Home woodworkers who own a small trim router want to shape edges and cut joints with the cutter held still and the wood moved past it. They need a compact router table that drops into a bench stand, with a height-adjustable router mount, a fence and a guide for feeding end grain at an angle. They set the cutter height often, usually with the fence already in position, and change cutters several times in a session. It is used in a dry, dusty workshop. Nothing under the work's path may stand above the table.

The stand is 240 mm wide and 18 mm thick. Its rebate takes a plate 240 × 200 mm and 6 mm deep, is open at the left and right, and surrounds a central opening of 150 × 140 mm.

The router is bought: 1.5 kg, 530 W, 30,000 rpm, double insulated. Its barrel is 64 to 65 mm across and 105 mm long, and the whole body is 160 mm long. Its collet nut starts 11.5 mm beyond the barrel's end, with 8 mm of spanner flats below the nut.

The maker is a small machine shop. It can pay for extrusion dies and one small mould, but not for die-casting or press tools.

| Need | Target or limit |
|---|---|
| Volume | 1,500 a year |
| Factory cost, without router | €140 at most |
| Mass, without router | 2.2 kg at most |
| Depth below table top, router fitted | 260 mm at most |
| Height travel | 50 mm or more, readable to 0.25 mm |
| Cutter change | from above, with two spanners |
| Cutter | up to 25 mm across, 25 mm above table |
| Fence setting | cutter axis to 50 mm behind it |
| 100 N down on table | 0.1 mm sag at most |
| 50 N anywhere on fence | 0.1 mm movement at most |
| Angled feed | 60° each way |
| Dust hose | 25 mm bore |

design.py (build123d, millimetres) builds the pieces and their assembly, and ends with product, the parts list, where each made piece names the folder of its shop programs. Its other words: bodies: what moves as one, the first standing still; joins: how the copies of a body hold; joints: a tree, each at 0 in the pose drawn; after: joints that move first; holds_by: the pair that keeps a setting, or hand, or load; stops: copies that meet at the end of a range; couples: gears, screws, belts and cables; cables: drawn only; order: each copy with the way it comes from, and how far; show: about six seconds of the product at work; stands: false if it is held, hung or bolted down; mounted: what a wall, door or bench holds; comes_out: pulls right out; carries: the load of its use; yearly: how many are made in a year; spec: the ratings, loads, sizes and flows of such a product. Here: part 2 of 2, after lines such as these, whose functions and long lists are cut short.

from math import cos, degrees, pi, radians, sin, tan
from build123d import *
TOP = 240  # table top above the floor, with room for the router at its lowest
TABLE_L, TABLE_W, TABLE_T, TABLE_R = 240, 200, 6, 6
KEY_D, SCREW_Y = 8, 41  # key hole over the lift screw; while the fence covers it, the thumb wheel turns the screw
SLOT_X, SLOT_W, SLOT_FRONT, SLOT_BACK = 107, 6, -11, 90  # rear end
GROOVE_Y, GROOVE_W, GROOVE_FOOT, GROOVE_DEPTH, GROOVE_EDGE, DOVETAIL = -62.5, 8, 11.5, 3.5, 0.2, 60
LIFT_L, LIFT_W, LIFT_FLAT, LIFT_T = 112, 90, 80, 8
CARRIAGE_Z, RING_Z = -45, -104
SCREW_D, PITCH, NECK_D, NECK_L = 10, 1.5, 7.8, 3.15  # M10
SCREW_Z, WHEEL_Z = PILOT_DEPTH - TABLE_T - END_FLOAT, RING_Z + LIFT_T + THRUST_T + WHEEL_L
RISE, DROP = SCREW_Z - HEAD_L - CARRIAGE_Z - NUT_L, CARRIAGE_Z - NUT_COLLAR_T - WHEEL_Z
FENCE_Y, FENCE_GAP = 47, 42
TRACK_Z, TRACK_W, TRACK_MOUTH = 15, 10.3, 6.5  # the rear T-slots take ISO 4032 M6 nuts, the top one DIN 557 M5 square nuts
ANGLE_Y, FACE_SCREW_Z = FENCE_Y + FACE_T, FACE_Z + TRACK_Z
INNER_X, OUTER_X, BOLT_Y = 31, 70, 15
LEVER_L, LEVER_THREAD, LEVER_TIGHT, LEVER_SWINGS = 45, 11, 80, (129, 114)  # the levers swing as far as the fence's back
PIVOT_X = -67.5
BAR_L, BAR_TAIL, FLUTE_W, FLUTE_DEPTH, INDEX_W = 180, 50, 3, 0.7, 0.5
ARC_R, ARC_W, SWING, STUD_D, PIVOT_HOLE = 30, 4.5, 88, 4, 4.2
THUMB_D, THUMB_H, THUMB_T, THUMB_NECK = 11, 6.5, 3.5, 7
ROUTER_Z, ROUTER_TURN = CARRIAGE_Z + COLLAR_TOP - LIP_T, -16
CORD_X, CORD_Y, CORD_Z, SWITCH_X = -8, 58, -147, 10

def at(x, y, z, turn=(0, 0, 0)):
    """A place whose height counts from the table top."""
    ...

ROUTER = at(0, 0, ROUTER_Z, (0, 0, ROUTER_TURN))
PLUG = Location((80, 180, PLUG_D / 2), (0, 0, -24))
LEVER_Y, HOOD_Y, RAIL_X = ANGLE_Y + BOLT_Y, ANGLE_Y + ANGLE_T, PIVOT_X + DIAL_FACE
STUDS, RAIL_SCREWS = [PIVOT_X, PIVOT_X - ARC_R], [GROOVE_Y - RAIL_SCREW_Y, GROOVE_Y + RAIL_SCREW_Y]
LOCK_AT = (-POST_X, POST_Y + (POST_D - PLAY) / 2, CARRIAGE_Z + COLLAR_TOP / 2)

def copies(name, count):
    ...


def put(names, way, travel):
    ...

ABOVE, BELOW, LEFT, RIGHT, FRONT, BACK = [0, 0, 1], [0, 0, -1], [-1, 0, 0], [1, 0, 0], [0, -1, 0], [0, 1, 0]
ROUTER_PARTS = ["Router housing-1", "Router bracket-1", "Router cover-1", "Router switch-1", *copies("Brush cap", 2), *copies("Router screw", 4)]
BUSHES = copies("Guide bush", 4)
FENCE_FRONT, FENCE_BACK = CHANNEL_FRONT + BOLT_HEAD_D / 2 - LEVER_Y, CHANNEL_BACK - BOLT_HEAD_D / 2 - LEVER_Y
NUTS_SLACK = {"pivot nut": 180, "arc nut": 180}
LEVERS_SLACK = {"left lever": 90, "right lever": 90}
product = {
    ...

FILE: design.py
    "joints": [
        {"name": "wind", "type": "hinge", "on": "frame", "moves": "lift screw", "at": [0, SCREW_Y, TOP + SCREW_Z], "axis": BELOW,
         "range": [-360 * DROP / PITCH, 360 * RISE / PITCH], "after": {"lock": 180}},
        {"name": "lift", "type": "slide", "on": "frame", "moves": "carriage", "at": [0, 0, TOP + CARRIAGE_Z], "axis": ABOVE,
         "range": [-DROP, RISE], "after": {"lock": 180}, "holds_by": ["Lock screw-1", "Post-3"]},
        {"name": "lock", "type": "screw", "on": "carriage", "moves": "lock", "at": list(at(*LOCK_AT).position), "axis": BACK, "pitch": 0.8,
         "range": [0, 360 * (LIFT_W / 2 - LOCK_AT[1]) / 0.8], "comes_out": True},
        {"name": "spindle", "type": "hinge", "on": "carriage", "moves": "spindle", "at": [0, 0, TOP + ROUTER_Z], "axis": ABOVE},
        {"name": "fence", "type": "slide", "on": "frame", "moves": "fence", "at": [0, LEVER_Y, TOP], "axis": BACK,
         "range": [FENCE_FRONT, FENCE_BACK], "after": LEVERS_SLACK, "holds_by": ["Fence angle-1", "Table-1"]},
        *[{"name": name, "type": "screw", "on": "fence", "moves": name, "at": [x, LEVER_Y, TOP], "axis": ABOVE, "pitch": 0.8, "range": [0, swing]}
          for name, x, swing in zip(LEVERS_SLACK, (-SLOT_X, SLOT_X), LEVER_SWINGS)],
        # With its two screws slack, a face slides in until it meets the other, or out and off its nuts.
        *[{"name": f"{side} face", "type": "slide", "on": "fence", "moves": f"{side} face", "at": [way[0] * OUTER_X, ANGLE_Y, TOP + FACE_SCREW_Z], "axis": way,
           "range": [-FENCE_GAP, OUTER_X - FENCE_GAP / 2 + TRACK_W], "comes_out": True, "holds_by": [f"Fence face-{n}", "Fence angle-1"]}
          for n, side, way in ((1, "left", LEFT), (2, "right", RIGHT))],
        {"name": "feed", "type": "slide", "on": "frame", "moves": "bar", "at": [PIVOT_X, GROOVE_Y, TOP], "axis": RIGHT,
         "range": [0, BAR_TAIL - PIVOT_X + TABLE_L / 2], "comes_out": True},
        {"name": "miter", "type": "hinge", "on": "bar", "moves": "head", "at": [PIVOT_X, GROOVE_Y, TOP], "axis": ABOVE,
         "range": [-SWING, SWING], "after": NUTS_SLACK, "holds_by": ["Protractor-1", "Thumb nut-2"]},
        *[{"name": name, "type": "screw", "on": "bar", "moves": name, "at": [x, GROOVE_Y, TOP], "axis": ABOVE, "pitch": 0.7,
           "range": [0, 360 * THUMB_H / 0.7], "comes_out": True}
          for name, x in zip(NUTS_SLACK, STUDS)],
    ],
    "couples": [{"follows": "lift", "drive": "wind", "ratio": PITCH / 360, "between": ["Drive nut-1", "Lift screw-1"]}],
    "stops": [
        {"joint": "lift", "at": RISE, "between": ["Drive nut-1", "Lift screw-1"]},
        {"joint": "lift", "at": -DROP, "between": ["Drive nut-1", "Thumb wheel-1"]},
        *[{"joint": "fence", "at": end, "between": ["Fence bolt-1", "Table-1"]} for end in (FENCE_FRONT, FENCE_BACK)],
        *[{"joint": f"{side} face", "at": -FENCE_GAP, "between": copies("Fence face", 2)} for side in ("left", "right")],
        *[{"joint": "miter", "at": end, "between": ["Protractor-1", "Stud-2"]} for end in (-SWING, SWING)],
    ],
    "cables": [{"d": 6, "finish": "black rubber", "through": [
        ["carriage", list((ROUTER * Pos(CORD_X, CORD_Y, CORD_Z)).position), list(Plane(ROUTER).y_dir)],
        ["frame", list(PLUG.position), list(Plane(PLUG).y_dir)]]}],
    "order": [
        {"put": ["Table-1"]},
        {"group": "lift", "steps": [
            {"put": ["Ring-1"]},
            put(["Foot bush-1", *copies("Post", 4)], ABOVE, 12),
            {"group": "carriage", "steps": [
                {"put": ["Carriage-1"]},
                put([*BUSHES[:2], "Drive nut-1"], BELOW, 20),  # each bush is pressed flush over a shouldered 10 m5 sizing pin
                put(BUSHES[2:], ABOVE, 20),  # the pin reaches through the lower bush too, and keeps the pair in line
                put(["Lift screw-1"], ABOVE, 95),
                put(["Thumb wheel-1"], BELOW, 25),
                put(["Spring pin-1"], BACK, 20),
                put(["Clamp cap-1"], ABOVE, 20),
                put(copies("Clamp screw", 2), FRONT, 28),  # left slack until the router is in
                put(["Lock screw-1"], BACK, 15)]},  # left slack until the ring screws are tight
            put(["@carriage"], ABOVE, 105),  # wound down to its bottom stop, where its bushes line up the loose rear posts
            put(copies("Ring screw", 4), BELOW, 20),  # tightened with the carriage down; it must then sink by its own weight
            put(["Height scale-1"], FRONT, 15),  # centred in the carriage's groove with the carriage wound up
            put(["Scale screw-1"], FRONT, 15)]},
        put(["@lift"], BELOW, 20),
        put(copies("Table screw", 3), ABOVE, 20),
        put([*ROUTER_PARTS, "Router spindle-1"], BELOW, 120),
        put(["Plug-1"], ABOVE, 20),
        {"group": "fence", "steps": [
            {"put": ["Fence angle-1"]},
            {"group": "left face", "steps": [{"put": ["Fence face-1"]}, put(["Face nut-1"], LEFT, 60), put(["Face nut-2"], RIGHT, 20)]},
            put(["@left face"], FRONT, 20),
            {"group": "right face", "steps": [{"put": ["Fence face-2"]}, put(["Face nut-3"], LEFT, 20), put(["Face nut-4"], RIGHT, 60)]},
            put(["@right face"], FRONT, 20),
            put(["Dust hood-1"], BACK, 30),
            put(copies("Hood sleeve", 2), BACK, 30),
            put(copies("Hood washer", 2), BACK, 30),
            put([*copies("Face screw", 2), *copies("Hood screw", 2)], BACK, 30)]},
        put(["@fence"], ABOVE, 20),
        put(copies("Fence bolt", 2), BELOW, 25),
        put(copies("Washer", 2), ABOVE, 30),
        put(copies("Clamp lever", 2), ABOVE, 30),
        {"group": "gauge", "steps": [
            {"put": ["Miter bar-1"]},
            put(copies("Stud", 2), BELOW, 12),
            put(["Protractor-1"], ABOVE, 12),
            put(copies("Thumb nut", 2), ABOVE, 12),
            {"group": "rail", "steps": [{"put": ["Gauge fence-1"]}, put(["Gauge nut-1"], FRONT, 20), put(["Gauge nut-2"], BACK, 20)]},
            put(["@rail"], RIGHT, 15),
            put(copies("Gauge screw", 2), LEFT, 12)]},
        put(["@gauge"], LEFT, 185),
    ],
    "show": [
        {"move": {"lock": 180, **NUTS_SLACK, **LEVERS_SLACK}, "seconds": 0.4},
        {"move": {"wind": -360 * 20 / PITCH, "miter": 30}, "seconds": 1},
        {"move": {"wind": 360 * RISE / PITCH, "miter": 0}, "seconds": 1.2},
        {"move": {"wind": 0, "fence": -30}, "seconds": 0.8},
        {"move": dict.fromkeys(["lock", *NUTS_SLACK, *LEVERS_SLACK], 0), "seconds": 0.4},
        {"move": {"spindle": 3600, "feed": 130}, "seconds": 1.6, "steady": True},
        {"move": {"spindle": 5760, "feed": 0}, "seconds": 1, "steady": True},
    ],
    "carries": [{"on": ["Table-1"], "newtons": 100}, {"on": copies("Fence face", 2), "newtons": 50, "way": BACK}],
    "stands": False,
    "mounted": ["Table-1"],  # screwed into the user's bench through the four outer countersinks
    "spec": {"volts": 230, "watts": 530,
             "work": [{"drive": "wind", "by": "hand", "out": "lift", "travel": DROP + RISE, "newtons": 20}]},
}
